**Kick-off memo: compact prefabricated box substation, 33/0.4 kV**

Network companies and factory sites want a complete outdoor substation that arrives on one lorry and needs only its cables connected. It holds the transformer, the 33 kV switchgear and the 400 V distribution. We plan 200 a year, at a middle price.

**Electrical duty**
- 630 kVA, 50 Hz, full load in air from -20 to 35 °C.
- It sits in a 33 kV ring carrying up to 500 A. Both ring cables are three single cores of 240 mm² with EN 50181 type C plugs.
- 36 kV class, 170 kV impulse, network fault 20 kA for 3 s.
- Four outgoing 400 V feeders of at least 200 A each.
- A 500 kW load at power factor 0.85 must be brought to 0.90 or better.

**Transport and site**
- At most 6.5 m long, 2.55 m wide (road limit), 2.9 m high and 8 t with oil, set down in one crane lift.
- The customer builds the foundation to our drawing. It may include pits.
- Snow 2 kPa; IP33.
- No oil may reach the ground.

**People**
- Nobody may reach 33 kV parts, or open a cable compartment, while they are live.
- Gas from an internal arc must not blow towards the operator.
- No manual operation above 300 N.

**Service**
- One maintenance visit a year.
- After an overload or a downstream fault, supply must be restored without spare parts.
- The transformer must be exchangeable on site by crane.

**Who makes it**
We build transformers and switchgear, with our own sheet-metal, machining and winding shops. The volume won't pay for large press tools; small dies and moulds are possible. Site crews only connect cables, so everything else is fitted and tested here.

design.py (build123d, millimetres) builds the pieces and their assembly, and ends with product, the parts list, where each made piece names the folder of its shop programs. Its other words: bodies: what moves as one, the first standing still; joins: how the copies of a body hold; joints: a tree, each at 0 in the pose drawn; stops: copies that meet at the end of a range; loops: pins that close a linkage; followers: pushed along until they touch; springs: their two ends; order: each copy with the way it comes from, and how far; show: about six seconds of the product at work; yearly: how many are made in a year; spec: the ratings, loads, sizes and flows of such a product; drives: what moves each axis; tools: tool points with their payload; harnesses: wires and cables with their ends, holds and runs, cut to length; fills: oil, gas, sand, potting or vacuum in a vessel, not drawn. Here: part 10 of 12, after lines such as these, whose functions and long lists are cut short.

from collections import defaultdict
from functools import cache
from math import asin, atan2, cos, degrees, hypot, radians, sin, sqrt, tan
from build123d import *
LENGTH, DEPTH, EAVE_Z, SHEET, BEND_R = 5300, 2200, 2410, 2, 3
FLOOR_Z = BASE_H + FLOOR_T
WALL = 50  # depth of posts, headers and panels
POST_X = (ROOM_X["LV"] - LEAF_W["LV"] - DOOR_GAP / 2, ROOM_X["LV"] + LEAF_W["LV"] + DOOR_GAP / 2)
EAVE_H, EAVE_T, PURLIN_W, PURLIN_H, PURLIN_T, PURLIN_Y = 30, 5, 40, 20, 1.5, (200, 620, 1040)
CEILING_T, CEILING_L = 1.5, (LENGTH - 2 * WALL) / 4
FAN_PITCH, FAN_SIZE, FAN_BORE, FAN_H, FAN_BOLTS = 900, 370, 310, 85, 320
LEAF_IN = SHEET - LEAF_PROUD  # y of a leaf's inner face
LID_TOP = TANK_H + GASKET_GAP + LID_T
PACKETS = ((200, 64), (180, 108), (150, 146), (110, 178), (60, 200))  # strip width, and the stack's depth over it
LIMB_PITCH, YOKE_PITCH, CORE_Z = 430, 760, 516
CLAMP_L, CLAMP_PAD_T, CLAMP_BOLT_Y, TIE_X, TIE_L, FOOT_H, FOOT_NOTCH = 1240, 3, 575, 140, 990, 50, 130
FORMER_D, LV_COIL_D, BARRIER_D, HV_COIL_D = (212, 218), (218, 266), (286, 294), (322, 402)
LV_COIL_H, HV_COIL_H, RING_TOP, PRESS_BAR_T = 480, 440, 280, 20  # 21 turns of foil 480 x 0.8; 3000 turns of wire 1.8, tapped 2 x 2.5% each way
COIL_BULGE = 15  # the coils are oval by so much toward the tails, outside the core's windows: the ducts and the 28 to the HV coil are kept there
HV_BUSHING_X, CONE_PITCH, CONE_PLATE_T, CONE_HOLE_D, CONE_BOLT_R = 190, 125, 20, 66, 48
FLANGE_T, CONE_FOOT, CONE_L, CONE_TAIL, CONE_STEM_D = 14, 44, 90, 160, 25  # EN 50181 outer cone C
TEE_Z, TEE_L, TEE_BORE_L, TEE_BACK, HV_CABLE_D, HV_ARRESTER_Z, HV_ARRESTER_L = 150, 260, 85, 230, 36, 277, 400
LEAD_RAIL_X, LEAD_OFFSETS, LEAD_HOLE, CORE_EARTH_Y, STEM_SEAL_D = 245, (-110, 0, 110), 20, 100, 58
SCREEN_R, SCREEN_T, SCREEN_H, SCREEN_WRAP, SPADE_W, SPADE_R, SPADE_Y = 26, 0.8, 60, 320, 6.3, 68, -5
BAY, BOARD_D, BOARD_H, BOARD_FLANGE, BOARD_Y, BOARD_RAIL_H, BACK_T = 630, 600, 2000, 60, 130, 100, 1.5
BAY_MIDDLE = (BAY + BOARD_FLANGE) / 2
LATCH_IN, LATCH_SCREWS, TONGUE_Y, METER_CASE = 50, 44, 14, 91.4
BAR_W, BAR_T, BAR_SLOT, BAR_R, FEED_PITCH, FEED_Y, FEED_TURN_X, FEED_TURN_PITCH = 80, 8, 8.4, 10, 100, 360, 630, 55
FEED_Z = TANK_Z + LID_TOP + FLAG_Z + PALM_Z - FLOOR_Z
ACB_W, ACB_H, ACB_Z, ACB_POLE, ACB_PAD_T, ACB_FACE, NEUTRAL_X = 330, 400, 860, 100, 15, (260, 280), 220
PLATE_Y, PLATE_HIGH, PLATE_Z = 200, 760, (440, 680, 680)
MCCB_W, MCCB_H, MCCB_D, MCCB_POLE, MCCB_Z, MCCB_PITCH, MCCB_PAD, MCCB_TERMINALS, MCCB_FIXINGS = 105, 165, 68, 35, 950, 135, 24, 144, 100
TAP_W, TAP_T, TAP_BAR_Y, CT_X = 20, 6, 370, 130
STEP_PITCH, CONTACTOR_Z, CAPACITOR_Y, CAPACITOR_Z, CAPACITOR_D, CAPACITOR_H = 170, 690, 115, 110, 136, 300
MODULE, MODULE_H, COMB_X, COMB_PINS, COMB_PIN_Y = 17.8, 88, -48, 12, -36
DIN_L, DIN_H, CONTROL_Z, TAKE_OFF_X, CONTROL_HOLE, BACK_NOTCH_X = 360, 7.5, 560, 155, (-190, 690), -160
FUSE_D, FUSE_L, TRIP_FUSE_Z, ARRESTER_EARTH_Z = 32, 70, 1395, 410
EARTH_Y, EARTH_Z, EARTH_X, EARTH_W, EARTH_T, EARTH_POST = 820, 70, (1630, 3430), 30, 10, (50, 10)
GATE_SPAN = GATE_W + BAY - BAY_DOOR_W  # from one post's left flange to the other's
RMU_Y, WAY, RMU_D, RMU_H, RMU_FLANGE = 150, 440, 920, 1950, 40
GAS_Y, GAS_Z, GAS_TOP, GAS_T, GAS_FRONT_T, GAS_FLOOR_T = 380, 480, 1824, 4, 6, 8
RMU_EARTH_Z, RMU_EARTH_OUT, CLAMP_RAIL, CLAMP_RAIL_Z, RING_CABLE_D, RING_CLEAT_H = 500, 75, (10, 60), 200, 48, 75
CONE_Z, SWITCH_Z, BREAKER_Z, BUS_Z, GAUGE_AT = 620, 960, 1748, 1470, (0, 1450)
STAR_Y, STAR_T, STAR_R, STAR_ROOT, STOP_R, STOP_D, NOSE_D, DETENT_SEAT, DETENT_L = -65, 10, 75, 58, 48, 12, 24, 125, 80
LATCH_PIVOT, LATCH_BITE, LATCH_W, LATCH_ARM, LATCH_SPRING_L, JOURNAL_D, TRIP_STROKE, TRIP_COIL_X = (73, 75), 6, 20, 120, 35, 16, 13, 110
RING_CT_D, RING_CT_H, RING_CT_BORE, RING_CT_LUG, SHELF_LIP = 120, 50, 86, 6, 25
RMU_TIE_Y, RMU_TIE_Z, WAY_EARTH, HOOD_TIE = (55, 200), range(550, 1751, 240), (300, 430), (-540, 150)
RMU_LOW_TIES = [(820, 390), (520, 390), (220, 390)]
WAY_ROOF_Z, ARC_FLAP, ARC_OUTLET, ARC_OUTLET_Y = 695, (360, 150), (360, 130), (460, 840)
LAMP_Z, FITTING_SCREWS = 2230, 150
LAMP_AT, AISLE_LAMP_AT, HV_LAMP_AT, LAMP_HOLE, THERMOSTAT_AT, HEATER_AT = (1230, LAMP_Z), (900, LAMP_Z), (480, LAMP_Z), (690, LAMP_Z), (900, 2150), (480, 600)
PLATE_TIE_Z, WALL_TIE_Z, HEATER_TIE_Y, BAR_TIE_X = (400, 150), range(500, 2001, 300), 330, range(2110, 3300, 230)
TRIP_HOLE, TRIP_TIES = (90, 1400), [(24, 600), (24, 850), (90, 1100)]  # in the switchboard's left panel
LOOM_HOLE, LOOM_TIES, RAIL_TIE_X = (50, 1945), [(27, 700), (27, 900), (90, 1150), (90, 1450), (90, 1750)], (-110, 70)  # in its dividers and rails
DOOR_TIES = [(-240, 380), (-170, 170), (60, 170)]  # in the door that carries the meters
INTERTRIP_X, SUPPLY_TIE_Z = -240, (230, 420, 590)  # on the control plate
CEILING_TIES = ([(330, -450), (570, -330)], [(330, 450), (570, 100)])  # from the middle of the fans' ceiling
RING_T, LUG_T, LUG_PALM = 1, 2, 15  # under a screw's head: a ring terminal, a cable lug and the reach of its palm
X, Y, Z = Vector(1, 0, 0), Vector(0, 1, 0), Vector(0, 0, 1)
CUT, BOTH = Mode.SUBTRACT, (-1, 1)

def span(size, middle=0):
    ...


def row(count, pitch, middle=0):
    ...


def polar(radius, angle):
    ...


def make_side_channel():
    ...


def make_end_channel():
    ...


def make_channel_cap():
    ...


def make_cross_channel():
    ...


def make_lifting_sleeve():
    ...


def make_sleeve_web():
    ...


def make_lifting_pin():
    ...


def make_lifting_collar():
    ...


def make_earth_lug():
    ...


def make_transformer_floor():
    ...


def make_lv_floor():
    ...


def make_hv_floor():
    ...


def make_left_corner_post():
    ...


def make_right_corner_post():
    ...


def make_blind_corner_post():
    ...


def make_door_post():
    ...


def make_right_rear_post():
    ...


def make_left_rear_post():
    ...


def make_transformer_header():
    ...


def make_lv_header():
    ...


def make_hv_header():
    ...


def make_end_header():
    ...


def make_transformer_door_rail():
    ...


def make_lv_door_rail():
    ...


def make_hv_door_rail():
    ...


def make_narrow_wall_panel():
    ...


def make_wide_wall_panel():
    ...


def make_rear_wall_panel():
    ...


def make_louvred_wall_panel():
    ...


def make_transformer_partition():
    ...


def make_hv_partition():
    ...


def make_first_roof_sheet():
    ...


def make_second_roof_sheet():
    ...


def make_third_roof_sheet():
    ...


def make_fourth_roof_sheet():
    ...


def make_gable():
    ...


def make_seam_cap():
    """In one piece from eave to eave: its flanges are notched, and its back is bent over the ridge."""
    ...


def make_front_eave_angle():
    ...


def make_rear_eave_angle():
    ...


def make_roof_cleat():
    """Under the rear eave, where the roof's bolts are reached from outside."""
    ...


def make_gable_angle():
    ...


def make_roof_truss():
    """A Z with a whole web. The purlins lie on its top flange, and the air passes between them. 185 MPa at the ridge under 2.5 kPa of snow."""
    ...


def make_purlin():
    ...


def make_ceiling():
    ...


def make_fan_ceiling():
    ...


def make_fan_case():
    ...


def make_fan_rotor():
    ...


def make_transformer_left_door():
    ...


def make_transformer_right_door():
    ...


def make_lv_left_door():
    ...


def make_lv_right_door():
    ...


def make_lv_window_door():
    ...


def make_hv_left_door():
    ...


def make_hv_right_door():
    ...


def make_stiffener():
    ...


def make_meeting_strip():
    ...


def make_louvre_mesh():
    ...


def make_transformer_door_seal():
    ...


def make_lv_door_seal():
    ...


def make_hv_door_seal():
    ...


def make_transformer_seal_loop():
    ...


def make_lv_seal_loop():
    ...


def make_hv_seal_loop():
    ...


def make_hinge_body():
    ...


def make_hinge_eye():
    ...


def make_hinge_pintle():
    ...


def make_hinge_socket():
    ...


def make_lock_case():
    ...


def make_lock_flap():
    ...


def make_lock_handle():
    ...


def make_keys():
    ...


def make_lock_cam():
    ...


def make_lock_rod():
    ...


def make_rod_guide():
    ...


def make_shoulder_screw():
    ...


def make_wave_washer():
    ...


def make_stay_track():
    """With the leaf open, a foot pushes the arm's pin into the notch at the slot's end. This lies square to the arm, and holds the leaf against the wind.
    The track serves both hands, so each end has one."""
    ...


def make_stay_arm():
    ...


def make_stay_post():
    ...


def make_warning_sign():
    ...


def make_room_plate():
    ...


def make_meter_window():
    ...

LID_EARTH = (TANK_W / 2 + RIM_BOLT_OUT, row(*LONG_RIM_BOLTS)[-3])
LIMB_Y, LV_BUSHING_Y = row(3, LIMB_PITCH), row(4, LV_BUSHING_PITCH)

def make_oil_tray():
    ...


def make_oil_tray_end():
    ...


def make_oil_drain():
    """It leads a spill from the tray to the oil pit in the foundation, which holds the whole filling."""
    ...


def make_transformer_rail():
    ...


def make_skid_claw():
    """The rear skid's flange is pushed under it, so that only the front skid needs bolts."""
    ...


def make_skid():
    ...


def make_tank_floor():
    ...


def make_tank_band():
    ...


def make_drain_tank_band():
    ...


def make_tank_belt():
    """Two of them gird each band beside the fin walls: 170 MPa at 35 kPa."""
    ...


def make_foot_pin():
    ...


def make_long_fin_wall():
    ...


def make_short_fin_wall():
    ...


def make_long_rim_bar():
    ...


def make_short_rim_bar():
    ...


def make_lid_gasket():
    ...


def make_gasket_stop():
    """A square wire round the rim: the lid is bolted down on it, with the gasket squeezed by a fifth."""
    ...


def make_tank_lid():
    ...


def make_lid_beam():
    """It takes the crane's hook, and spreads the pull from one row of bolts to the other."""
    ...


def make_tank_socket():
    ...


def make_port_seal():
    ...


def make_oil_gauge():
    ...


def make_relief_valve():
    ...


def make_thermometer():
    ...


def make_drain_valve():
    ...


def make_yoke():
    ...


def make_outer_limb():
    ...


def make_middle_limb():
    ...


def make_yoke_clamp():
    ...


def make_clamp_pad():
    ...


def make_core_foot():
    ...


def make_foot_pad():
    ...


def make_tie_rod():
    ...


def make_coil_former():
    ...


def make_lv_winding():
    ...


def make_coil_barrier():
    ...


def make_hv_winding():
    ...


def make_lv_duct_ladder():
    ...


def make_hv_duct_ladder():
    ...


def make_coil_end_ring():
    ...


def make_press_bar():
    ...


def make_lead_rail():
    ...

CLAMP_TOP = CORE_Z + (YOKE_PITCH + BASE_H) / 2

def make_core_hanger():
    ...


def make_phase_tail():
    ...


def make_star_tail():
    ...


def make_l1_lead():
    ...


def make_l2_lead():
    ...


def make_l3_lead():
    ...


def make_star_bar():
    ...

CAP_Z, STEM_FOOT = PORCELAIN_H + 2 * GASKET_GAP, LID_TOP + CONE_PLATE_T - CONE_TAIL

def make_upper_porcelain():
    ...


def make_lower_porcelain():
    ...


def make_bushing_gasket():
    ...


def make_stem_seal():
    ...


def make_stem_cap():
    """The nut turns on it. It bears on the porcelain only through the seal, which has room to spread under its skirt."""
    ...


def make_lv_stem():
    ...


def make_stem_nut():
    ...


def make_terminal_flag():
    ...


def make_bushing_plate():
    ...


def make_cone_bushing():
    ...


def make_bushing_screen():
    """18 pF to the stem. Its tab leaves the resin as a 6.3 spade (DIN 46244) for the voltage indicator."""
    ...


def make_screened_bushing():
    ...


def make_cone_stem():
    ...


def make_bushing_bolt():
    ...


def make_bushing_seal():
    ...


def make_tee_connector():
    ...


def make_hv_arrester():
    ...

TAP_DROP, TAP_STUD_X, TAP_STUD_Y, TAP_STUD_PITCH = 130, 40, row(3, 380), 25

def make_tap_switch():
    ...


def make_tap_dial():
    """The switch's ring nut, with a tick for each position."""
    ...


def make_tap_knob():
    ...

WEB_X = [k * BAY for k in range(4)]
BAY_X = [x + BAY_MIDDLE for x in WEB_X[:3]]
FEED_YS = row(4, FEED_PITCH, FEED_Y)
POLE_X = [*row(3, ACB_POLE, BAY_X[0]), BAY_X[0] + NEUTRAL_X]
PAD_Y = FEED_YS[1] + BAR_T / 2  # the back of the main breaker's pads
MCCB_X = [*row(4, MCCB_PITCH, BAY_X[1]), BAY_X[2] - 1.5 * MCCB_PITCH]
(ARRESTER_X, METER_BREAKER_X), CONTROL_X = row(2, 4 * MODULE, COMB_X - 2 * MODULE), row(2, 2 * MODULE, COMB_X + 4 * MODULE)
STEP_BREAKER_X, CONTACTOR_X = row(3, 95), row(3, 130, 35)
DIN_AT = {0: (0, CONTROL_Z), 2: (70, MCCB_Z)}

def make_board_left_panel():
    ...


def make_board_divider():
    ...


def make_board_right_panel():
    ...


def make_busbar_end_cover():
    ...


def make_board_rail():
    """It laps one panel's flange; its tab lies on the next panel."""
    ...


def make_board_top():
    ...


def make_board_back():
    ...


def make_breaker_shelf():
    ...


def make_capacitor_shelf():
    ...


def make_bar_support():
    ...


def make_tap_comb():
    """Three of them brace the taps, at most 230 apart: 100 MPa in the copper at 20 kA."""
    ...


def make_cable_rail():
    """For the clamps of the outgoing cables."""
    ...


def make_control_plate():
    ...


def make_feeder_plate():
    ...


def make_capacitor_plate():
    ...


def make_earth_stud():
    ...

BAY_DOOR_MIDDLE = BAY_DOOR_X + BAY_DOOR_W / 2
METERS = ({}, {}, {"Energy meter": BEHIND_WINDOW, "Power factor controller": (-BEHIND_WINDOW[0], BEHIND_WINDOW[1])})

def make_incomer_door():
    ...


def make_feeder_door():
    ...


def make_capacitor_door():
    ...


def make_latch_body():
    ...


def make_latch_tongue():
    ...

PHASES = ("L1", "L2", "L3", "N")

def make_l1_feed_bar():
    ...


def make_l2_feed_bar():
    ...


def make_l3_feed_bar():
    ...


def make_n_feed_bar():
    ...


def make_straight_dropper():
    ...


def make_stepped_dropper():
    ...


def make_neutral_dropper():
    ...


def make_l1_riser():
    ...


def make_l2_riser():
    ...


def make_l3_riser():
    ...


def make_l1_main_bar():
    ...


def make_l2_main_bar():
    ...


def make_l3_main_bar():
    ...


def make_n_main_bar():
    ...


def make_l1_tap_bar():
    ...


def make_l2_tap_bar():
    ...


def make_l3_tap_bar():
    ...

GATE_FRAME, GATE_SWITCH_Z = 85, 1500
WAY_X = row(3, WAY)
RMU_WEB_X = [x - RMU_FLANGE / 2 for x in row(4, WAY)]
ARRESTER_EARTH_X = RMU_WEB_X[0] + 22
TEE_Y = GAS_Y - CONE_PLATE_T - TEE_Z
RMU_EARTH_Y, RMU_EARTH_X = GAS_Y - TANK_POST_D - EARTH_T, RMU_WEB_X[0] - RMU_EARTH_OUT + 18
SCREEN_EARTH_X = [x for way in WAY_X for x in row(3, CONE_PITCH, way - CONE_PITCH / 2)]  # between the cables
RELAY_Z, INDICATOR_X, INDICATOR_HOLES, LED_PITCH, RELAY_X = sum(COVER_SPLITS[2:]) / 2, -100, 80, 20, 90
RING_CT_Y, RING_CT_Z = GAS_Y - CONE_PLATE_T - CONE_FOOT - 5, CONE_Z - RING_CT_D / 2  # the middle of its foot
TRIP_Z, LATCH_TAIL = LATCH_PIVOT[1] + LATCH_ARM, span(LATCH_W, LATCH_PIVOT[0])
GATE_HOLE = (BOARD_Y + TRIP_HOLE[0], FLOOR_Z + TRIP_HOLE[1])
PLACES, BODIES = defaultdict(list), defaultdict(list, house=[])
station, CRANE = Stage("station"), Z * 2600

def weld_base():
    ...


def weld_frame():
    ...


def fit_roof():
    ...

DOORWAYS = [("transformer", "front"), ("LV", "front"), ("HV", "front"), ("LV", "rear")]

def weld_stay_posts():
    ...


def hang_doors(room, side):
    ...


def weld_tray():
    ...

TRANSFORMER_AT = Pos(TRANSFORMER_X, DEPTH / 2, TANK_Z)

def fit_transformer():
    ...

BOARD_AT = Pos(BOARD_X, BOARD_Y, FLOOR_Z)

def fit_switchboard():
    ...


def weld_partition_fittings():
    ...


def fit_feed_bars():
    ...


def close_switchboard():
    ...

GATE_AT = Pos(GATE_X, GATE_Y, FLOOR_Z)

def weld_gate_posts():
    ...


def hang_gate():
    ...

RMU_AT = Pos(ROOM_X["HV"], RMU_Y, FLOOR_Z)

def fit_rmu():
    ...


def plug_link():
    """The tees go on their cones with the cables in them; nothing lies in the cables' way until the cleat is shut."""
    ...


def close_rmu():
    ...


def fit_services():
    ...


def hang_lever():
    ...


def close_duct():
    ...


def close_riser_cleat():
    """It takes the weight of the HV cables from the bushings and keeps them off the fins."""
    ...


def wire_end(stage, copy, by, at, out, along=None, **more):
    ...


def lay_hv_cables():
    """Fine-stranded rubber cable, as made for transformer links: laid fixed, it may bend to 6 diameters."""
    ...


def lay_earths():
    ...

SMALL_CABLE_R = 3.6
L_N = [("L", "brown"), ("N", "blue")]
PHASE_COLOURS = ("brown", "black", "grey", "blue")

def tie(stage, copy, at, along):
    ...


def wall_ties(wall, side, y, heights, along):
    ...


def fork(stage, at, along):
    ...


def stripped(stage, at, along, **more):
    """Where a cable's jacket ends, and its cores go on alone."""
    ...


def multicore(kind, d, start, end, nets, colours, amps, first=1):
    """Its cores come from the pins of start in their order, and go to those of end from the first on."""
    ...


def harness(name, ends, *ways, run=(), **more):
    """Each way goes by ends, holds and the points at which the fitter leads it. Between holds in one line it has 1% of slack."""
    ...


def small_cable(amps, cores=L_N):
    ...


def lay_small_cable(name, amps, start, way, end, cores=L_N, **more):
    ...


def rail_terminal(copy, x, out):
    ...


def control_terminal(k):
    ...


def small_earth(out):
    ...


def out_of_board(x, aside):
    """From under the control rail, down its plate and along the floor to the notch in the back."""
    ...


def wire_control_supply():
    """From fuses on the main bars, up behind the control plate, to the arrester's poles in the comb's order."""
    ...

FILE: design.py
def wire_transformer_room():
    wall, (y, z), level = POST_X[0] - SHEET / 2, THERMOSTAT_AT, FLOOR_Z + EARTH_Z
    box = lambda u, v, out, along: wire_end(station, "Thermostat-1", "ferrule", (wall - 20, y + u, z + v), out, along)
    ties, rise = wall_ties(0, -1, y, WALL_TIE_Z, Z), [wall - 45, y - 30, WALL_TIE_Z[0] - 170]
    supply = ["start", *out_of_board(CONTROL_X[0], -30), [wall + 110, EARTH_Y + 25, FLOOR_Z + 25], [wall, EARTH_Y + 13, level + 5], rise, *ties, "end"]
    earth = ["bar", [wall + 305, EARTH_Y - 10, level + 4], [wall + 255, EARTH_Y - 30, level + 20], [wall, EARTH_Y, level + 16], ties[0]]
    harness("Fan supply", {"start": control_terminal(0), "bar": small_earth(-X), "end": box(0, -40, -Z, Y)}, supply, earth,
            cables=[small_cable(0.9)], wires=[["PE", "bar.1", "end.3", "4 mm2 green-yellow"]], after="Neutral dropper-1")
    lay_small_cable("Transformer lamp lead", 0.1, box(60, 20, Y, Z), [], wire_end(station, "Room lamp-1", "ferrule", (wall - 20, LAMP_AT[0] - 65, LAMP_Z), -Y, Z), after="Neutral dropper-1")
    ceiling = station.within(Pos(WALL + CEILING_L / 2, DEPTH / 2, EAVE_Z + EAVE_T - SHEET))
    for k, (fan_y, places, side) in enumerate(zip(span(FAN_PITCH), CEILING_TIES, span(60)), 1):
        fan, ties = wire_end(ceiling, f"Fan case-{k}", "lead", (FAN_SIZE / 2, fan_y, -35), X), [tie(ceiling, "Fan ceiling-1", (*at, -SMALL_CABLE_R), X) for at in places]
        lay_small_cable(f"Fan lead {k}", 0.4, fan, ties, box(side, 40, Z, Y), cores=[*L_N, ("PE", "green-yellow")])


def wire_lamps_and_heater():
    wall, y, top = POST_X[1], AISLE_LAMP_AT[0], FLOOR_Z + EARTH_Z + EARTH_W / 2 + SMALL_CABLE_R
    fitting = lambda copy, side, u, z, out, along: wire_end(station, copy, "ferrule", (wall + side * 22, u, z), out, along)
    way = [*out_of_board(CONTROL_X[1], 60), *[tie(station, "Earth bar-1", (x, EARTH_Y - EARTH_T, top), X) for x in BAR_TIE_X], *wall_ties(1, -1, y, WALL_TIE_Z, Z)]
    lay_small_cable("Lamp supply", 0.8, control_terminal(1), way, fitting("Room lamp-2", -1, y, LAMP_Z - 45, -Z, Y), after="Neutral dropper-1")
    lay_small_cable("HV lamp lead", 0.7, fitting("Room lamp-2", -1, y - 65, LAMP_Z, -Y, Z), [[wall, *LAMP_HOLE]], fitting("Room lamp-3", 1, HV_LAMP_AT[0] + 65, LAMP_Z, Y, Z), after="Room heater-1")
    lay_small_cable("Heater lead", 0.65, fitting("Room lamp-3", 1, HV_LAMP_AT[0] - 65, LAMP_Z, -Y, Z), wall_ties(1, 1, HEATER_TIE_Y, WALL_TIE_Z[:0:-1], -Z),
                    fitting("Room heater-1", 1, HEATER_AT[0] - 55, HEATER_AT[1] + 50, -Y, Z), after="Room heater-1")


def wire_trip():
    """The open gate trips the 33 kV breaker, and the main breaker against a back-feed. Its supply is there as long as the transformer is live."""
    board, rmu, (y, z), trip = station.within(BOARD_AT), station.within(RMU_AT), TRIP_HOLE, ("Trip", "black")
    strip = lambda x: wire_end(board, "Main breaker-1", "ferrule", (BAY_X[0] + x, 40, ACB_Z + ACB_H), Z, X)
    ends = {"L": wire_end(board, "Trip fuse-1", "ferrule", (POLE_X[1], PAD_Y - FUSE_L, TRIP_FUSE_Z), -Y),
            "N": wire_end(board, "Neutral dropper-1", "ring M8", (POLE_X[3], FEED_YS[3] - 1.5 * BAR_T, TRIP_FUSE_Z), -Z, -Y), "strip": strip(0)}
    joined = fork(board, (POLE_X[1], 130, TRIP_FUSE_Z - 40), -Y)
    harness("Trip supply", ends, ["L", joined, "strip"], ["N", board.point(POLE_X[3] - 20, PAD_Y - 60, TRIP_FUSE_Z - 50), joined], after="Trip fuse-1",
            wires=[[net, f"{net}.1", f"strip.{n}", f"2.5 mm2 {colour} flex", 1] for n, (net, colour) in enumerate(L_N, 1)])
    way = [board.point(170, y - 20, z), board.point(0, y, z), [POST_X[0], *GATE_HOLE]]
    lay_small_cable("Gate switch lead", 1, strip(-100), way, wire_end(station.within(GATE_AT), "Gate switch-1", "ferrule", (GATE_SPAN - 13, 40, GATE_SWITCH_Z), Y, Z),
                    cores=[L_N[0], trip], after="Gate switch-1")
    wall, under = RMU_WEB_X[0] + SHEET + SMALL_CABLE_R, FLOOR_Z + EARTH_Z - EARTH_W / 2 - SMALL_CABLE_R
    way = [board.point(130, 60, z - 60), *[tie(board, "Board left panel-1", (SHEET + SMALL_CABLE_R, *at), -Z) for at in TRIP_TIES[::-1]], *out_of_board(INTERTRIP_X, -60),
           *[tie(station, "Earth bar-1", (x - 20, EARTH_Y - EARTH_T / 2, under), X) for x in BAR_TIE_X], [POST_X[1], EARTH_Y + 12, under + 6], rmu.point(RMU_WEB_X[0], RMU_D + 50, 300),
           *[tie(rmu, "RMU wall-1", (wall, *at), -Y) for at in RMU_LOW_TIES], *[tie(rmu, "RMU wall-1", (wall, RMU_TIE_Y[0], level), Z) for level in RMU_TIE_Z[:-1]],
           rmu.point(wall + 15, 110, RELAY_Z - 120), rmu.point(wall + 90, 170, RELAY_Z + 10), rmu.point(WAY_X[0] + RELAY_X - 50, 150, RELAY_Z)]
    relay = wire_end(rmu, "Protection relay-1", "ferrule", (WAY_X[0] + RELAY_X, 65 - SHEET, RELAY_Z - 10), Y, X, pitch=7.5)
    lay_small_cable("Intertrip lead", 0.2, strip(-140), way, relay, cores=[trip, L_N[1]], after="Trip fuse-1")


def wire_capacitors():
    bay, y = station.within(BOARD_AT * Pos(BAY_X[2], 0, 0)), PLATE_Y - DIN_H - 22
    poles = lambda copy, at, out, pitch=27: wire_end(bay, copy, "ferrule", at, out, X, pitch=pitch)
    wires = lambda start, end: [[phase, f"{start}.{n}", f"{end}.{n}", "35 mm2 black flex", 60] for n, phase in enumerate(PHASES[:3], 1)]
    # The three wires of a phase share one lug of 120 mm2
    ends = {"feeder": wire_end(bay, "Feeder breaker-5", "ring M8", (MCCB_X[-1] - BAY_X[2], PLATE_Y - MCCB_PAD, MCCB_Z - MCCB_H / 2), -Z, X, pitch=MCCB_POLE, mm2=120)}
    for k, (u, x, can) in enumerate(zip(STEP_BREAKER_X, CONTACTOR_X, row(3, STEP_PITCH)), 1):
        below, ends[f"step {k}"] = (poles(f"Step breaker-{k}", (DIN_AT[2][0] + u, y, MCCB_Z + side * MODULE_H / 2), Z * side) for side in BOTH)
        load, line = (poles(f"Contactor-{k}", (x, PLATE_Y - 70, CONTACTOR_Z + side * 48), Z * side) for side in BOTH)
        for unit, start, end in (("Contactor", below, line), ("Capacitor", load, poles(f"Capacitor-{k}", (can, CAPACITOR_Y, CAPACITOR_Z + CAPACITOR_H + 35), Z, 22))):
            harness(f"{unit} leads {k}", {"start": start, "end": end}, ["start", "end"], wires=wires("start", "end"), after="Step breaker-3")
    forks = [fork(bay, (DIN_AT[2][0] + u - 45, y - 20, MCCB_Z + 230), X) for u in STEP_BREAKER_X[:2]]
    turn = [bay.point(-190, 120, MCCB_Z - 190), bay.point(-170, 60, MCCB_Z - 100), bay.point(-165, 80, MCCB_Z + 140)]
    harness("Capacitor feed", ends, ["feeder", *turn, *forks, "step 3"], [forks[0], "step 1"], [forks[1], "step 2"], run={"cover": "ties"},
            wires=[wire for k in (1, 2, 3) for wire in wires("feeder", f"step {k}")], after="Step breaker-3")


def wire_meters():
    """Two cables bring voltages and currents to the meter and the controller; a third takes the controller's outputs to the contactors."""
    board, bay, off = station.within(BOARD_AT), station.within(BOARD_AT * Pos(WEB_X[2], 0, 0)), 9
    ends = {"breaker": rail_terminal("Meter breaker-1", METER_BREAKER_X, -Z)}
    for name, (unit, (x, z)) in zip(("meter", "controller"), METERS[2].items()):
        ends[name] = wire_end(bay, f"{unit}-1", "ferrule", (BAY_DOOR_MIDDLE + x, 35, (BOARD_H - METER_CASE) / 2 + z), -Z, X, pitch=7.5)
    for k, (y, x) in enumerate(zip(FEED_YS, CONTACTOR_X), 1):
        ends[f"ct {k}"] = wire_end(board, f"Current transformer-{k}", "ferrule", (CT_X, y, FEED_Z + 80), Z, Y)
        ends[f"coil {k}"] = wire_end(bay, f"Contactor-{k}", "ferrule", (BAY_MIDDLE + x, 65, CONTACTOR_Z - 28), -Z, X)
    above = [fork(board, (CT_X, y - 40, FEED_Z + 170), -Y) for y in FEED_YS[1::-1]]
    rails = [[tie(board, f"Board rail-{2 * k + 2}", (BAY_X[k] + x, 2 * SHEET + off, LOOM_HOLE[1]), X) for x in RAIL_TIE_X] for k in (0, 1)]
    joined = fork(board, (WEB_X[1] - 60, *LOOM_HOLE), X)
    up = [tie(board, "Board divider-1", (WEB_X[1] - 5, *at), Z) for at in LOOM_TIES]
    down = [tie(bay, "Board divider-2", (SHEET + (5 if k else off), *at), -Z) for k, at in enumerate(LOOM_TIES[::-1])]
    loop = [bay.point(12, y, z) for y, z in ((95, 1800), (135, 1835), (175, 1790), (130, 1600))]
    door = [tie(bay, "Capacitor door-1", (BAY_DOOR_MIDDLE + x, LEAF_IN + off + 1, BOARD_H / 2 + z), along) for (x, z), along in zip(DOOR_TIES, (-Z, X, X))]
    below = [fork(bay, (BAY_MIDDLE + x - 40, 50, CONTACTOR_Z - 110), X) for x in CONTACTOR_X[:2]]
    ends.update(cts=stripped(board, (BAY_X[0] + RAIL_TIE_X[0] + 40, 2 * SHEET + off, LOOM_HOLE[1]), X), coils=stripped(bay, (SHEET + 5, LOOM_TIES[0][0], LOOM_TIES[0][1] + 40), -Z))
    for name, under in (("amps", 30), ("volts", 60)):
        ends[name] = stripped(bay, (BAY_DOOR_MIDDLE + DOOR_TIES[0][0], LEAF_IN + off + 1, BOARD_H / 2 + DOOR_TIES[0][1] - under), -Z, body="capacitor door")
    trunk = ["ct 3", *above, rails[0][0], "cts", rails[0][1], joined, board.point(WEB_X[1], *LOOM_HOLE), *rails[1], bay.point(0, *LOOM_HOLE), bay.point(55, 70, 1890),
             down[0], bay.point(70, 110, 1640), bay.point(150, 60, 1540), door[0], "amps", "volts", *door[1:], "controller"]
    currents, coils = [f"I{k}{way}" for k in (1, 2, 3) for way in ("", " return")], ["Coil 1", "Coil 2", "Coil 3", "N"]
    cables = [multicore("4x1 flexible cable", 7, "breaker", "volts", PHASES, PHASE_COLOURS, 0.5), multicore("6x2.5 flexible cable", 11.5, "cts", "amps", currents, ["black"] * 6, 4.5),
              multicore("4x1 flexible cable", 7, "coils", "controller", coils, PHASE_COLOURS, 0.5, first=5)]
    supply = [["L2", "meter.2", "controller.1", "black"], ["L3", "meter.3", "controller.2", "grey"]]  # the controller sets the current of L1 against the voltage L2-L3
    supply += [["N", *link, "blue"] for link in (("meter.4", "controller.8"), ("coil 1.2", "coil 2.2"), ("coil 2.2", "coil 3.2"))]
    supply += [[net, f"coils.{n}", pin, colour] for n, (net, pin, colour) in enumerate(zip(coils, ("coil 1.1", "coil 2.1", "coil 3.1", "coil 1.2"), PHASE_COLOURS), 1)]
    supply += [[phase, f"volts.{n}", f"meter.{n}", colour] for n, (phase, colour) in enumerate(zip(PHASES, PHASE_COLOURS), 1)]
    # The current of L1 passes through meter and controller in series
    series = [[net, f"ct {n // 2 + 1}.{n % 2 + 1}", f"cts.{n + 1}"] for n, net in enumerate(currents)] + [["I1 on", "meter.6", "controller.3"]]
    series += [[net, f"amps.{n}", "controller.4" if n == 2 else f"meter.{n + 4}"] for n, net in enumerate(currents, 1)]
    harness("Meter loom", ends, trunk, [above[0], "ct 2"], [above[1], "ct 1"], [door[1], "meter"], [down[0], *loop, *down[1:-1], "coils", down[-1], *below, "coil 3"],
            [below[0], "coil 1"], [below[1], "coil 2"], ["breaker", board.point(BAY_X[0], 90, CONTROL_Z - 170), board.point(WEB_X[1] - 70, 40, CONTROL_Z - 40), *up, board.point(WEB_X[1] - 110, 60, 1880), joined],
            run={"cover": "spiral"}, cables=cables, after="Neutral dropper-1",
            wires=[[*wire, f"1 mm2 {colour} flex", 0.5] for *wire, colour in supply] + [[*wire, "2.5 mm2 black flex", 4.5] for wire in series])


def wire_windings(active, after):
    """Leads in crepe paper: each coil's start to its bushing, its finish to the next coil's start, six taps to the switch, and the core's one earth."""
    rail, papered = CORE_Z + RING_TOP + PRESS_BAR_T / 2, {"cover": "brown tape", "dressed": True}
    low, high = span(HV_COIL_H - 60, CORE_Z)

    def coil(k, angle, z, **more):
        x, y = polar(HV_COIL_D[1] / 2, angle)
        return wire_end(active, f"HV winding-{k + 1}", "weld", (x - COIL_BULGE * (x < 0), LIMB_Y[k] + y, z), Vector(polar(1, angle)), Z, **more)

    def taped(y, aside):
        return {"by": "tape", "on": "Lead rail-1", "at": active.point(LEAD_RAIL_X - aside, y, rail), "along": active.way(Z)}

    for k, (phase, y, stem_y, stud_y, side) in enumerate(zip(PHASES, LIMB_Y, row(3, CONE_PITCH), TAP_STUD_Y, (1, 1, -1))):
        hole, stem = y + side * LEAD_OFFSETS[-1], wire_end(active, f"Cone stem-{k + 1}", "ring M12", (HV_BUSHING_X + LUG_PALM, stem_y, STEM_FOOT), X, -Z)
        way = ["start", active.point(LEAD_RAIL_X - 6, hole, high), taped(hole, 6), active.point(LEAD_RAIL_X, hole, rail + 70), active.point(LEAD_RAIL_X + 10, stem_y, STEM_FOOT - 80),
               active.point(LEAD_RAIL_X + 10, stem_y, STEM_FOOT), "stem"]
        harness(f"Line lead {phase}", {"start": coil(k, side * 25, high), "stem": stem}, way, run=papered, wires=[[f"HV {phase}", "start.1", "stem.1", "10 mm2 brown flex", 11]], after=after)
        ends = {"coil": coil(k, 0, CORE_Z, pitch=12), "switch": wire_end(active, "Tap switch-1", "screw", (TAP_STUD_X, stud_y, LID_TOP - TAP_DROP), X, Y, pitch=TAP_STUD_PITCH)}
        way = ["coil", active.point(LEAD_RAIL_X + 5, y, CORE_Z), taped(y, 3), active.point(LEAD_RAIL_X - 20, y, CLAMP_TOP + 20), active.point(95, y, CLAMP_TOP + 85), active.point(95, stud_y, LID_TOP - TAP_DROP), "switch"]
        harness(f"Tap leads {phase}", ends, way, run=papered, wires=[[f"{phase} tap {n + 1}", f"coil.{n}", f"switch.{n}", "4 mm2 brown flex", 6.4] for n in range(1, 7)], after=after)
        if k < 2:
            link, way = (coil(k, 140, low), coil(k + 1, 220, high)), [active.point(-210, y + 165, low), active.point(-210, y + LIMB_PITCH - 165, high)]
        else:
            link, way = (coil(k, 195, low), coil(0, 165, high)), [active.point(-253, y - 65, low), active.point(-253, 65 - y, high)]
        harness(f"Delta link {phase}", dict(zip(("finish", "start"), link)), ["finish", *way, "start"], run=papered,
                wires=[[f"HV {PHASES[(k + 1) % 3]}", "finish.1", "start.1", "10 mm2 brown", 6.4]], after=after)
    ends = {"core": wire_end(active, "Yoke-2", "weld", (-PACKETS[0][1] / 2, -CORE_EARTH_Y, CORE_Z + (YOKE_PITCH + PACKETS[0][0]) / 2 - 4), -X),
            "clamp": wire_end(active, "Yoke clamp-4", "ring M6", (-TIE_X, -CORE_EARTH_Y, CLAMP_TOP), X, Z)}
    harness("Core earth", ends, ["core", "clamp"], wires=[["PE", "core.1", "clamp.1", "6 mm2 green-yellow flex"]], after=after)


def gather_earths(name, stage, piece, first, tails, out, along, earth, loop=()):
    """The earth leads of three like units, gathered to one screw."""
    ends = {f"tail {n}": wire_end(stage, f"{piece}-{k}", "lead", at, out) for n, (k, at) in enumerate(zip(first, tails), 1)}
    forks = [fork(stage, Vector(at) + out * 45 + along * 50, along) for at in tails[1:]]
    harness(name, {**ends, "earth": earth}, ["tail 1", *forks, *loop, "earth"], ["tail 2", forks[0]], ["tail 3", forks[1]],
            wires=[["PE", f"{end}.1", "earth.1", "16 mm2 green-yellow flex"] for end in ends], after=f"{piece}-{first[0]}")


def wire_ring_main_unit():
    rmu, tank = station.within(RMU_AT), station.within(TRANSFORMER_AT * Pos(0, 0, LID_TOP))
    earth = lambda k, out: wire_end(rmu, f"RMU wall-{k + 1}", "ring M5", (RMU_WEB_X[k] + SHEET, *WAY_EARTH), out, X)
    ties = lambda k, off, y, heights=RMU_TIE_Z: [tie(rmu, f"RMU wall-{k + 1}", (RMU_WEB_X[k] + off, y, z), Z) for z in heights]
    gather_earths("Transformer screen earths", tank, "Tee connector", (1, 2, 3), [(HV_BUSHING_X + 120, y, CONE_PLATE_T + TEE_Z - 33) for y in row(3, CONE_PITCH)], -Z, Y,
                  wire_end(tank, "Tank lid-1", "ring M10", (LID_EARTH[0], LID_EARTH[1] - LUG_PALM, 0), -Y, Z))
    gather_earths("Switchgear screen earths", rmu, "Tee connector", (6, 5, 4), [(x, TEE_Y + 28, CONE_Z - TEE_L + 40) for x in row(3, -CONE_PITCH, WAY_X[0])], Y, -X,
                  wire_end(rmu, "RMU earth bar-1", "ring M10", (SCREEN_EARTH_X[0], RMU_EARTH_Y, RMU_EARTH_Z - LUG_PALM), -Z, -Y))
    gather_earths("HV arrester earths", rmu, "HV arrester", (3, 2, 1), [(x, GAS_Y - CONE_PLATE_T - HV_ARRESTER_Z, CONE_Z - HV_ARRESTER_L) for x in row(3, -CONE_PITCH, WAY_X[0])], -Z, -X,
                  wire_end(rmu, "RMU earth bar-1", "ring M10", (ARRESTER_EARTH_X, RMU_EARTH_Y, RMU_EARTH_Z - LUG_PALM), -Z, -Y),
                  [rmu.point(ARRESTER_EARTH_X + 5, y, z) for y, z in ((130, 215), (215, 345))])
    for k, x in enumerate(WAY_X):
        spades = [(u + SPADE_Y, GAS_Y - CONE_PLATE_T - FLANGE_T / 2, CONE_Z - SPADE_R) for u in row(3, CONE_PITCH, x)]
        ends = {phase: wire_end(rmu, f"Bushing screen-{3 * k + n}", "spade 6.3", at, -Z, X) for n, (phase, at) in enumerate(zip(PHASES, spades), 1)}
        forks, up = [fork(rmu, Vector(at) - (45, 0, 70), -X) for at in spades[1::-1]], ties(k, SHEET + 3, RMU_TIE_Y[1])
        ends.update(earth=earth(k, -Y), jacket=stripped(rmu, (RMU_WEB_X[k] + SHEET + 3, RMU_TIE_Y[1], RMU_TIE_Z[0] + 50), Z), board={"board": f"Indicator board-{k + 1}", "ref": "J1"})
        round_bar = rmu.point(RMU_WEB_X[k] + 40, RMU_EARTH_Y, RMU_EARTH_Z + 25)
        nets, colours = (*PHASES[:3], "PE"), (*PHASE_COLOURS[:3], "green-yellow")
        tails = [[net, f"{end}.1", f"jacket.{n}", f"0.34 mm2 {colour}", 0.001] for n, (net, end, colour) in enumerate(zip(nets, ends, colours), 1)]
        harness(f"Indicator leads {k + 1}", ends, ["L3", *forks, round_bar, up[0], "jacket", *up[1:], "board"], ["L2", forks[0]], ["L1", forks[1]], ["earth", up[0]],
                wires=tails, cables=[multicore("4x0.34 screened cable", 5.7, "jacket", "board", nets, colours, 0.001)], after="Ring cleat-1")
    relay = lambda y, z, out: wire_end(rmu, "Protection relay-1", "ferrule", (WAY_X[0] + RELAY_X, y, RELAY_Z + z), out, X, pitch=7.5)
    ends = {"sensor": wire_end(rmu, "Current sensor-1", "lead", (WAY_X[0] + CONE_PITCH + 48, RING_CT_Y - RING_CT_H / 2, RING_CT_Z + 10), -Y), "relay": relay(50, -METER_CASE / 2, -Z)}
    lead = multicore("6x1.5 screened cable", 10, "sensor", "relay", [f"{phase} S{n}" for phase in PHASES[:3] for n in (1, 2)], ["black"] * 6, 0.3)
    harness("Sensor lead", ends, ["sensor", rmu.point(RMU_WEB_X[1] - 12, 130, RING_CT_Z + 15), rmu.point(RMU_WEB_X[1] - 6, RMU_TIE_Y[0], WAY_ROOF_Z),
                                  *ties(1, -6, RMU_TIE_Y[0], RMU_TIE_Z[1:-1]), "relay"], cables=[lead], after="Current sensor-1")
    coil = wire_end(rmu, "Trip coil-1", "lead", (WAY_X[0] - TRIP_COIL_X - 60, GAS_Y + STAR_Y - 30, BREAKER_Z - TRIP_Z), -Y)
    way = [*ties(0, SHEET + SMALL_CABLE_R, RMU_TIE_Y[0], RMU_TIE_Z[-1:]), tie(rmu, "RMU hood-1", (*HOOD_TIE, RMU_H - SMALL_CABLE_R), X)]
    lay_small_cable("Trip coil lead", 1, coil, way, relay(65 - SHEET, 20, Y), cores=[("Trip +", "red"), ("Trip -", "black")], after="Current sensor-1")


weld_base()
weld_frame()
weld_stay_posts()
weld_tray()
weld_gate_posts()
weld_partition_fittings()
hang_lever()
fit_services()
fit_transformer()
fit_switchboard()
fit_rmu()
fit_feed_bars()
plug_link()
lay_earths()
close_duct()
close_riser_cleat()
close_switchboard()
close_rmu()
hang_gate()
for opening in DOORWAYS:
    hang_doors(*opening)
fit_roof()
lay_hv_cables()
wire_control_supply()
wire_transformer_room()
wire_lamps_and_heater()
wire_trip()
wire_capacitors()
wire_meters()
wire_ring_main_unit()

if __name__ == "__main__":
    assembly = Compound(children=[
        *[place * make_side_channel() for place in PLACES["Side channel"]],  # Side channel
        *[place * make_end_channel() for place in PLACES["End channel"]],  # End channel
        *[place * make_channel_cap() for place in PLACES["Channel cap"]],  # Channel cap
        *[place * make_cross_channel() for place in PLACES["Cross channel"]],  # Cross channel
        *[place * make_lifting_sleeve() for place in PLACES["Lifting sleeve"]],  # Lifting sleeve
        *[place * make_sleeve_web() for place in PLACES["Sleeve web"]],  # Sleeve web
        *[place * make_lifting_pin() for place in PLACES["Lifting pin"]],  # Lifting pin
        *[place * make_lifting_collar() for place in PLACES["Lifting collar"]],  # Lifting collar
        *[place * make_earth_lug() for place in PLACES["Earth lug"]],  # Earth lug
        *[place * make_transformer_floor() for place in PLACES["Transformer floor"]],  # Transformer floor
        *[place * make_lv_floor() for place in PLACES["LV floor"]],  # LV floor
        *[place * make_hv_floor() for place in PLACES["HV floor"]],  # HV floor
        *[place * make_left_corner_post() for place in PLACES["Left corner post"]],  # Left corner post
        *[place * make_right_corner_post() for place in PLACES["Right corner post"]],  # Right corner post
        *[place * make_blind_corner_post() for place in PLACES["Blind corner post"]],  # Blind corner post
        *[place * make_door_post() for place in PLACES["Door post"]],  # Door post
        *[place * make_right_rear_post() for place in PLACES["Right rear post"]],  # Right rear post
        *[place * make_left_rear_post() for place in PLACES["Left rear post"]],  # Left rear post
        *[place * make_transformer_header() for place in PLACES["Transformer header"]],  # Transformer header
        *[place * make_lv_header() for place in PLACES["LV header"]],  # LV header
        *[place * make_hv_header() for place in PLACES["HV header"]],  # HV header
        *[place * make_end_header() for place in PLACES["End header"]],  # End header
        *[place * make_transformer_door_rail() for place in PLACES["Transformer door rail"]],  # Transformer door rail
        *[place * make_lv_door_rail() for place in PLACES["LV door rail"]],  # LV door rail
        *[place * make_hv_door_rail() for place in PLACES["HV door rail"]],  # HV door rail
        *[place * make_narrow_wall_panel() for place in PLACES["Narrow wall panel"]],  # Narrow wall panel
        *[place * make_wide_wall_panel() for place in PLACES["Wide wall panel"]],  # Wide wall panel
        *[place * make_rear_wall_panel() for place in PLACES["Rear wall panel"]],  # Rear wall panel
        *[place * make_louvred_wall_panel() for place in PLACES["Louvred wall panel"]],  # Louvred wall panel
        *[place * make_transformer_partition() for place in PLACES["Transformer partition"]],  # Transformer partition
        *[place * make_hv_partition() for place in PLACES["HV partition"]],  # HV partition
        *[place * make_first_roof_sheet() for place in PLACES["First roof sheet"]],  # First roof sheet
        *[place * make_second_roof_sheet() for place in PLACES["Second roof sheet"]],  # Second roof sheet
        *[place * make_third_roof_sheet() for place in PLACES["Third roof sheet"]],  # Third roof sheet
        *[place * make_fourth_roof_sheet() for place in PLACES["Fourth roof sheet"]],  # Fourth roof sheet
        *[place * make_gable() for place in PLACES["Gable"]],  # Gable
        *[place * make_seam_cap() for place in PLACES["Seam cap"]],  # Seam cap
        *[place * make_front_eave_angle() for place in PLACES["Front eave angle"]],  # Front eave angle
        *[place * make_rear_eave_angle() for place in PLACES["Rear eave angle"]],  # Rear eave angle
        *[place * make_roof_cleat() for place in PLACES["Roof cleat"]],  # Roof cleat
        *[place * make_gable_angle() for place in PLACES["Gable angle"]],  # Gable angle
        *[place * make_roof_truss() for place in PLACES["Roof truss"]],  # Roof truss
        *[place * make_purlin() for place in PLACES["Purlin"]],  # Purlin
        *[place * make_ceiling() for place in PLACES["Ceiling"]],  # Ceiling
        *[place * make_fan_ceiling() for place in PLACES["Fan ceiling"]],  # Fan ceiling
        *[place * make_fan_case() for place in PLACES["Fan case"]],  # Fan case
        *[place * make_fan_rotor() for place in PLACES["Fan rotor"]],  # Fan rotor
        *[place * make_transformer_left_door() for place in PLACES["Transformer left door"]],  # Transformer left door
        *[place * make_transformer_right_door() for place in PLACES["Transformer right door"]],  # Transformer right door
        *[place * make_lv_left_door() for place in PLACES["LV left door"]],  # LV left door
        *[place * make_lv_right_door() for place in PLACES["LV right door"]],  # LV right door
        *[place * make_lv_window_door() for place in PLACES["LV window door"]],  # LV window door
        *[place * make_hv_left_door() for place in PLACES["HV left door"]],  # HV left door
        *[place * make_hv_right_door() for place in PLACES["HV right door"]],  # HV right door
        *[place * make_stiffener() for place in PLACES["Stiffener"]],  # Stiffener
        *[place * make_meeting_strip() for place in PLACES["Meeting strip"]],  # Meeting strip
        *[place * make_louvre_mesh() for place in PLACES["Louvre mesh"]],  # Louvre mesh

        *[place * make_transformer_door_seal() for place in PLACES["Transformer door seal"]],  # Transformer door seal
        *[place * make_lv_door_seal() for place in PLACES["LV door seal"]],  # LV door seal
        *[place * make_hv_door_seal() for place in PLACES["HV door seal"]],  # HV door seal
        *[place * make_transformer_seal_loop() for place in PLACES["Transformer seal loop"]],  # Transformer seal loop
        *[place * make_lv_seal_loop() for place in PLACES["LV seal loop"]],  # LV seal loop
        *[place * make_hv_seal_loop() for place in PLACES["HV seal loop"]],  # HV seal loop
        *[place * make_hinge_body() for place in PLACES["Hinge body"]],  # Hinge body
        *[place * make_hinge_eye() for place in PLACES["Hinge eye"]],  # Hinge eye
        *[place * make_hinge_pintle() for place in PLACES["Hinge pintle"]],  # Hinge pintle
        *[place * make_hinge_socket() for place in PLACES["Hinge socket"]],  # Hinge socket
        *[place * make_lock_case() for place in PLACES["Lock case"]],  # Lock case
        *[place * make_lock_flap() for place in PLACES["Lock flap"]],  # Lock flap
        *[place * make_lock_handle() for place in PLACES["Lock handle"]],  # Lock handle
        *[place * make_keys() for place in PLACES["Keys"]],  # Keys
        *[place * make_lock_cam() for place in PLACES["Lock cam"]],  # Lock cam
        *[place * make_lock_rod() for place in PLACES["Lock rod"]],  # Lock rod
        *[place * make_rod_guide() for place in PLACES["Rod guide"]],  # Rod guide
        *[place * make_shoulder_screw() for place in PLACES["Shoulder screw"]],  # Shoulder screw
        *[place * make_wave_washer() for place in PLACES["Wave washer"]],  # Wave washer
        *[place * make_stay_track() for place in PLACES["Stay track"]],  # Stay track
        *[place * make_stay_arm() for place in PLACES["Stay arm"]],  # Stay arm
        *[place * make_stay_post() for place in PLACES["Stay post"]],  # Stay post
        *[place * make_warning_sign() for place in PLACES["Warning sign"]],  # Warning sign
        *[place * make_room_plate() for place in PLACES["Room plate"]],  # Room plate
        *[place * make_meter_window() for place in PLACES["Meter window"]],  # Meter window
        *[place * make_oil_tray() for place in PLACES["Oil tray"]],  # Oil tray
        *[place * make_oil_tray_end() for place in PLACES["Oil tray end"]],  # Oil tray end
        *[place * make_oil_drain() for place in PLACES["Oil drain"]],  # Oil drain
        *[place * make_transformer_rail() for place in PLACES["Transformer rail"]],  # Transformer rail
        *[place * make_skid_claw() for place in PLACES["Skid claw"]],  # Skid claw
        *[place * make_skid() for place in PLACES["Skid"]],  # Skid
        *[place * make_tank_floor() for place in PLACES["Tank floor"]],  # Tank floor
        *[place * make_tank_band() for place in PLACES["Tank band"]],  # Tank band
        *[place * make_drain_tank_band() for place in PLACES["Drain tank band"]],  # Drain tank band
        *[place * make_tank_belt() for place in PLACES["Tank belt"]],  # Tank belt
        *[place * make_foot_pin() for place in PLACES["Foot pin"]],  # Foot pin
        *[place * make_long_fin_wall() for place in PLACES["Long fin wall"]],  # Long fin wall
        *[place * make_short_fin_wall() for place in PLACES["Short fin wall"]],  # Short fin wall
        *[place * make_long_rim_bar() for place in PLACES["Long rim bar"]],  # Long rim bar
        *[place * make_short_rim_bar() for place in PLACES["Short rim bar"]],  # Short rim bar
        *[place * make_lid_gasket() for place in PLACES["Lid gasket"]],  # Lid gasket
        *[place * make_gasket_stop() for place in PLACES["Gasket stop"]],  # Gasket stop
        *[place * make_tank_lid() for place in PLACES["Tank lid"]],  # Tank lid
        *[place * make_lid_beam() for place in PLACES["Lid beam"]],  # Lid beam
        *[place * make_tank_socket() for place in PLACES["Tank socket"]],  # Tank socket
        *[place * make_port_seal() for place in PLACES["Port seal"]],  # Port seal
        *[place * make_oil_gauge() for place in PLACES["Oil gauge"]],  # Oil gauge
        *[place * make_relief_valve() for place in PLACES["Relief valve"]],  # Relief valve
        *[place * make_thermometer() for place in PLACES["Thermometer"]],  # Thermometer
        *[place * make_drain_valve() for place in PLACES["Drain valve"]],  # Drain valve
        *[place * make_yoke() for place in PLACES["Yoke"]],  # Yoke
        *[place * make_outer_limb() for place in PLACES["Outer limb"]],  # Outer limb
        *[place * make_middle_limb() for place in PLACES["Middle limb"]],  # Middle limb
        *[place * make_yoke_clamp() for place in PLACES["Yoke clamp"]],  # Yoke clamp
        *[place * make_clamp_pad() for place in PLACES["Clamp pad"]],  # Clamp pad
        *[place * make_core_foot() for place in PLACES["Core foot"]],  # Core foot
        *[place * make_foot_pad() for place in PLACES["Foot pad"]],  # Foot pad
        *[place * make_tie_rod() for place in PLACES["Tie rod"]],  # Tie rod
        *[place * make_coil_former() for place in PLACES["Coil former"]],  # Coil former
        *[place * make_lv_winding() for place in PLACES["LV winding"]],  # LV winding
        *[place * make_coil_barrier() for place in PLACES["Coil barrier"]],  # Coil barrier
        *[place * make_hv_winding() for place in PLACES["HV winding"]],  # HV winding
        *[place * make_lv_duct_ladder() for place in PLACES["LV duct ladder"]],  # LV duct ladder
        *[place * make_hv_duct_ladder() for place in PLACES["HV duct ladder"]],  # HV duct ladder
        *[place * make_coil_end_ring() for place in PLACES["Coil end ring"]],  # Coil end ring
        *[place * make_press_bar() for place in PLACES["Press bar"]],  # Press bar
        *[place * make_lead_rail() for place in PLACES["Lead rail"]],  # Lead rail
        *[place * make_core_hanger() for place in PLACES["Core hanger"]],  # Core hanger
        *[place * make_phase_tail() for place in PLACES["Phase tail"]],  # Phase tail
        *[place * make_star_tail() for place in PLACES["Star tail"]],  # Star tail
        *[place * make_l1_lead() for place in PLACES["L1 lead"]],  # L1 lead
        *[place * make_l2_lead() for place in PLACES["L2 lead"]],  # L2 lead
        *[place * make_l3_lead() for place in PLACES["L3 lead"]],  # L3 lead
        *[place * make_star_bar() for place in PLACES["Star bar"]],  # Star bar
        *[place * make_upper_porcelain() for place in PLACES["Upper porcelain"]],  # Upper porcelain
        *[place * make_lower_porcelain() for place in PLACES["Lower porcelain"]],  # Lower porcelain
        *[place * make_bushing_gasket() for place in PLACES["Bushing gasket"]],  # Bushing gasket
        *[place * make_stem_seal() for place in PLACES["Stem seal"]],  # Stem seal
        *[place * make_stem_cap() for place in PLACES["Stem cap"]],  # Stem cap
        *[place * make_lv_stem() for place in PLACES["LV stem"]],  # LV stem
        *[place * make_stem_nut() for place in PLACES["Stem nut"]],  # Stem nut
        *[place * make_terminal_flag() for place in PLACES["Terminal flag"]],  # Terminal flag
        *[place * make_bushing_plate() for place in PLACES["Bushing plate"]],  # Bushing plate
        *[place * make_cone_bushing() for place in PLACES["Cone bushing"]],  # Cone bushing
        *[place * make_bushing_screen() for place in PLACES["Bushing screen"]],  # Bushing screen
        *[place * make_screened_bushing() for place in PLACES["Screened bushing"]],  # Screened bushing
        *[place * make_cone_stem() for place in PLACES["Cone stem"]],  # Cone stem
        *[place * make_bushing_bolt() for place in PLACES["Bushing bolt"]],  # Bushing bolt
        *[place * make_bushing_seal() for place in PLACES["Bushing seal"]],  # Bushing seal
        *[place * make_tee_connector() for place in PLACES["Tee connector"]],  # Tee connector
        *[place * make_hv_arrester() for place in PLACES["HV arrester"]],  # HV arrester
        *[place * make_tap_switch() for place in PLACES["Tap switch"]],  # Tap switch
        *[place * make_tap_dial() for place in PLACES["Tap dial"]],  # Tap dial
        *[place * make_tap_knob() for place in PLACES["Tap knob"]],  # Tap knob
        *[place * make_board_left_panel() for place in PLACES["Board left panel"]],  # Board left panel
        *[place * make_board_divider() for place in PLACES["Board divider"]],  # Board divider
        *[place * make_board_right_panel() for place in PLACES["Board right panel"]],  # Board right panel
        *[place * make_busbar_end_cover() for place in PLACES["Busbar end cover"]],  # Busbar end cover
        *[place * make_board_rail() for place in PLACES["Board rail"]],  # Board rail
        *[place * make_board_top() for place in PLACES["Board top"]],  # Board top
        *[place * make_board_back() for place in PLACES["Board back"]],  # Board back
        *[place * make_breaker_shelf() for place in PLACES["Breaker shelf"]],  # Breaker shelf
        *[place * make_capacitor_shelf() for place in PLACES["Capacitor shelf"]],  # Capacitor shelf
        *[place * make_bar_support() for place in PLACES["Bar support"]],  # Bar support
        *[place * make_tap_comb() for place in PLACES["Tap comb"]],  # Tap comb
        *[place * make_cable_rail() for place in PLACES["Cable rail"]],  # Cable rail
        *[place * make_control_plate() for place in PLACES["Control plate"]],  # Control plate
        *[place * make_feeder_plate() for place in PLACES["Feeder plate"]],  # Feeder plate
        *[place * make_capacitor_plate() for place in PLACES["Capacitor plate"]],  # Capacitor plate
        *[place * make_earth_stud() for place in PLACES["Earth stud"]],  # Earth stud
        *[place * make_incomer_door() for place in PLACES["Incomer door"]],  # Incomer door
        *[place * make_feeder_door() for place in PLACES["Feeder door"]],  # Feeder door
        *[place * make_capacitor_door() for place in PLACES["Capacitor door"]],  # Capacitor door
        *[place * make_latch_body() for place in PLACES["Latch body"]],  # Latch body
        *[place * make_latch_tongue() for place in PLACES["Latch tongue"]],  # Latch tongue
        *[place * make_l1_feed_bar() for place in PLACES["L1 feed bar"]],  # L1 feed bar
        *[place * make_l2_feed_bar() for place in PLACES["L2 feed bar"]],  # L2 feed bar
        *[place * make_l3_feed_bar() for place in PLACES["L3 feed bar"]],  # L3 feed bar
        *[place * make_n_feed_bar() for place in PLACES["N feed bar"]],  # N feed bar
        *[place * make_straight_dropper() for place in PLACES["Straight dropper"]],  # Straight dropper
        *[place * make_stepped_dropper() for place in PLACES["Stepped dropper"]],  # Stepped dropper
        *[place * make_neutral_dropper() for place in PLACES["Neutral dropper"]],  # Neutral dropper
        *[place * make_l1_riser() for place in PLACES["L1 riser"]],  # L1 riser
        *[place * make_l2_riser() for place in PLACES["L2 riser"]],  # L2 riser
        *[place * make_l3_riser() for place in PLACES["L3 riser"]],  # L3 riser
        *[place * make_l1_main_bar() for place in PLACES["L1 main bar"]],  # L1 main bar
        *[place * make_l2_main_bar() for place in PLACES["L2 main bar"]],  # L2 main bar
        *[place * make_l3_main_bar() for place in PLACES["L3 main bar"]],  # L3 main bar
        *[place * make_n_main_bar() for place in PLACES["N main bar"]],  # N main bar
        *[place * make_l1_tap_bar() for place in PLACES["L1 tap bar"]],  # L1 tap bar
        *[place * make_l2_tap_bar() for place in PLACES["L2 tap bar"]],  # L2 tap bar
        *[place * make_l3_tap_bar() for place in PLACES["L3 tap bar"]],  # L3 tap bar
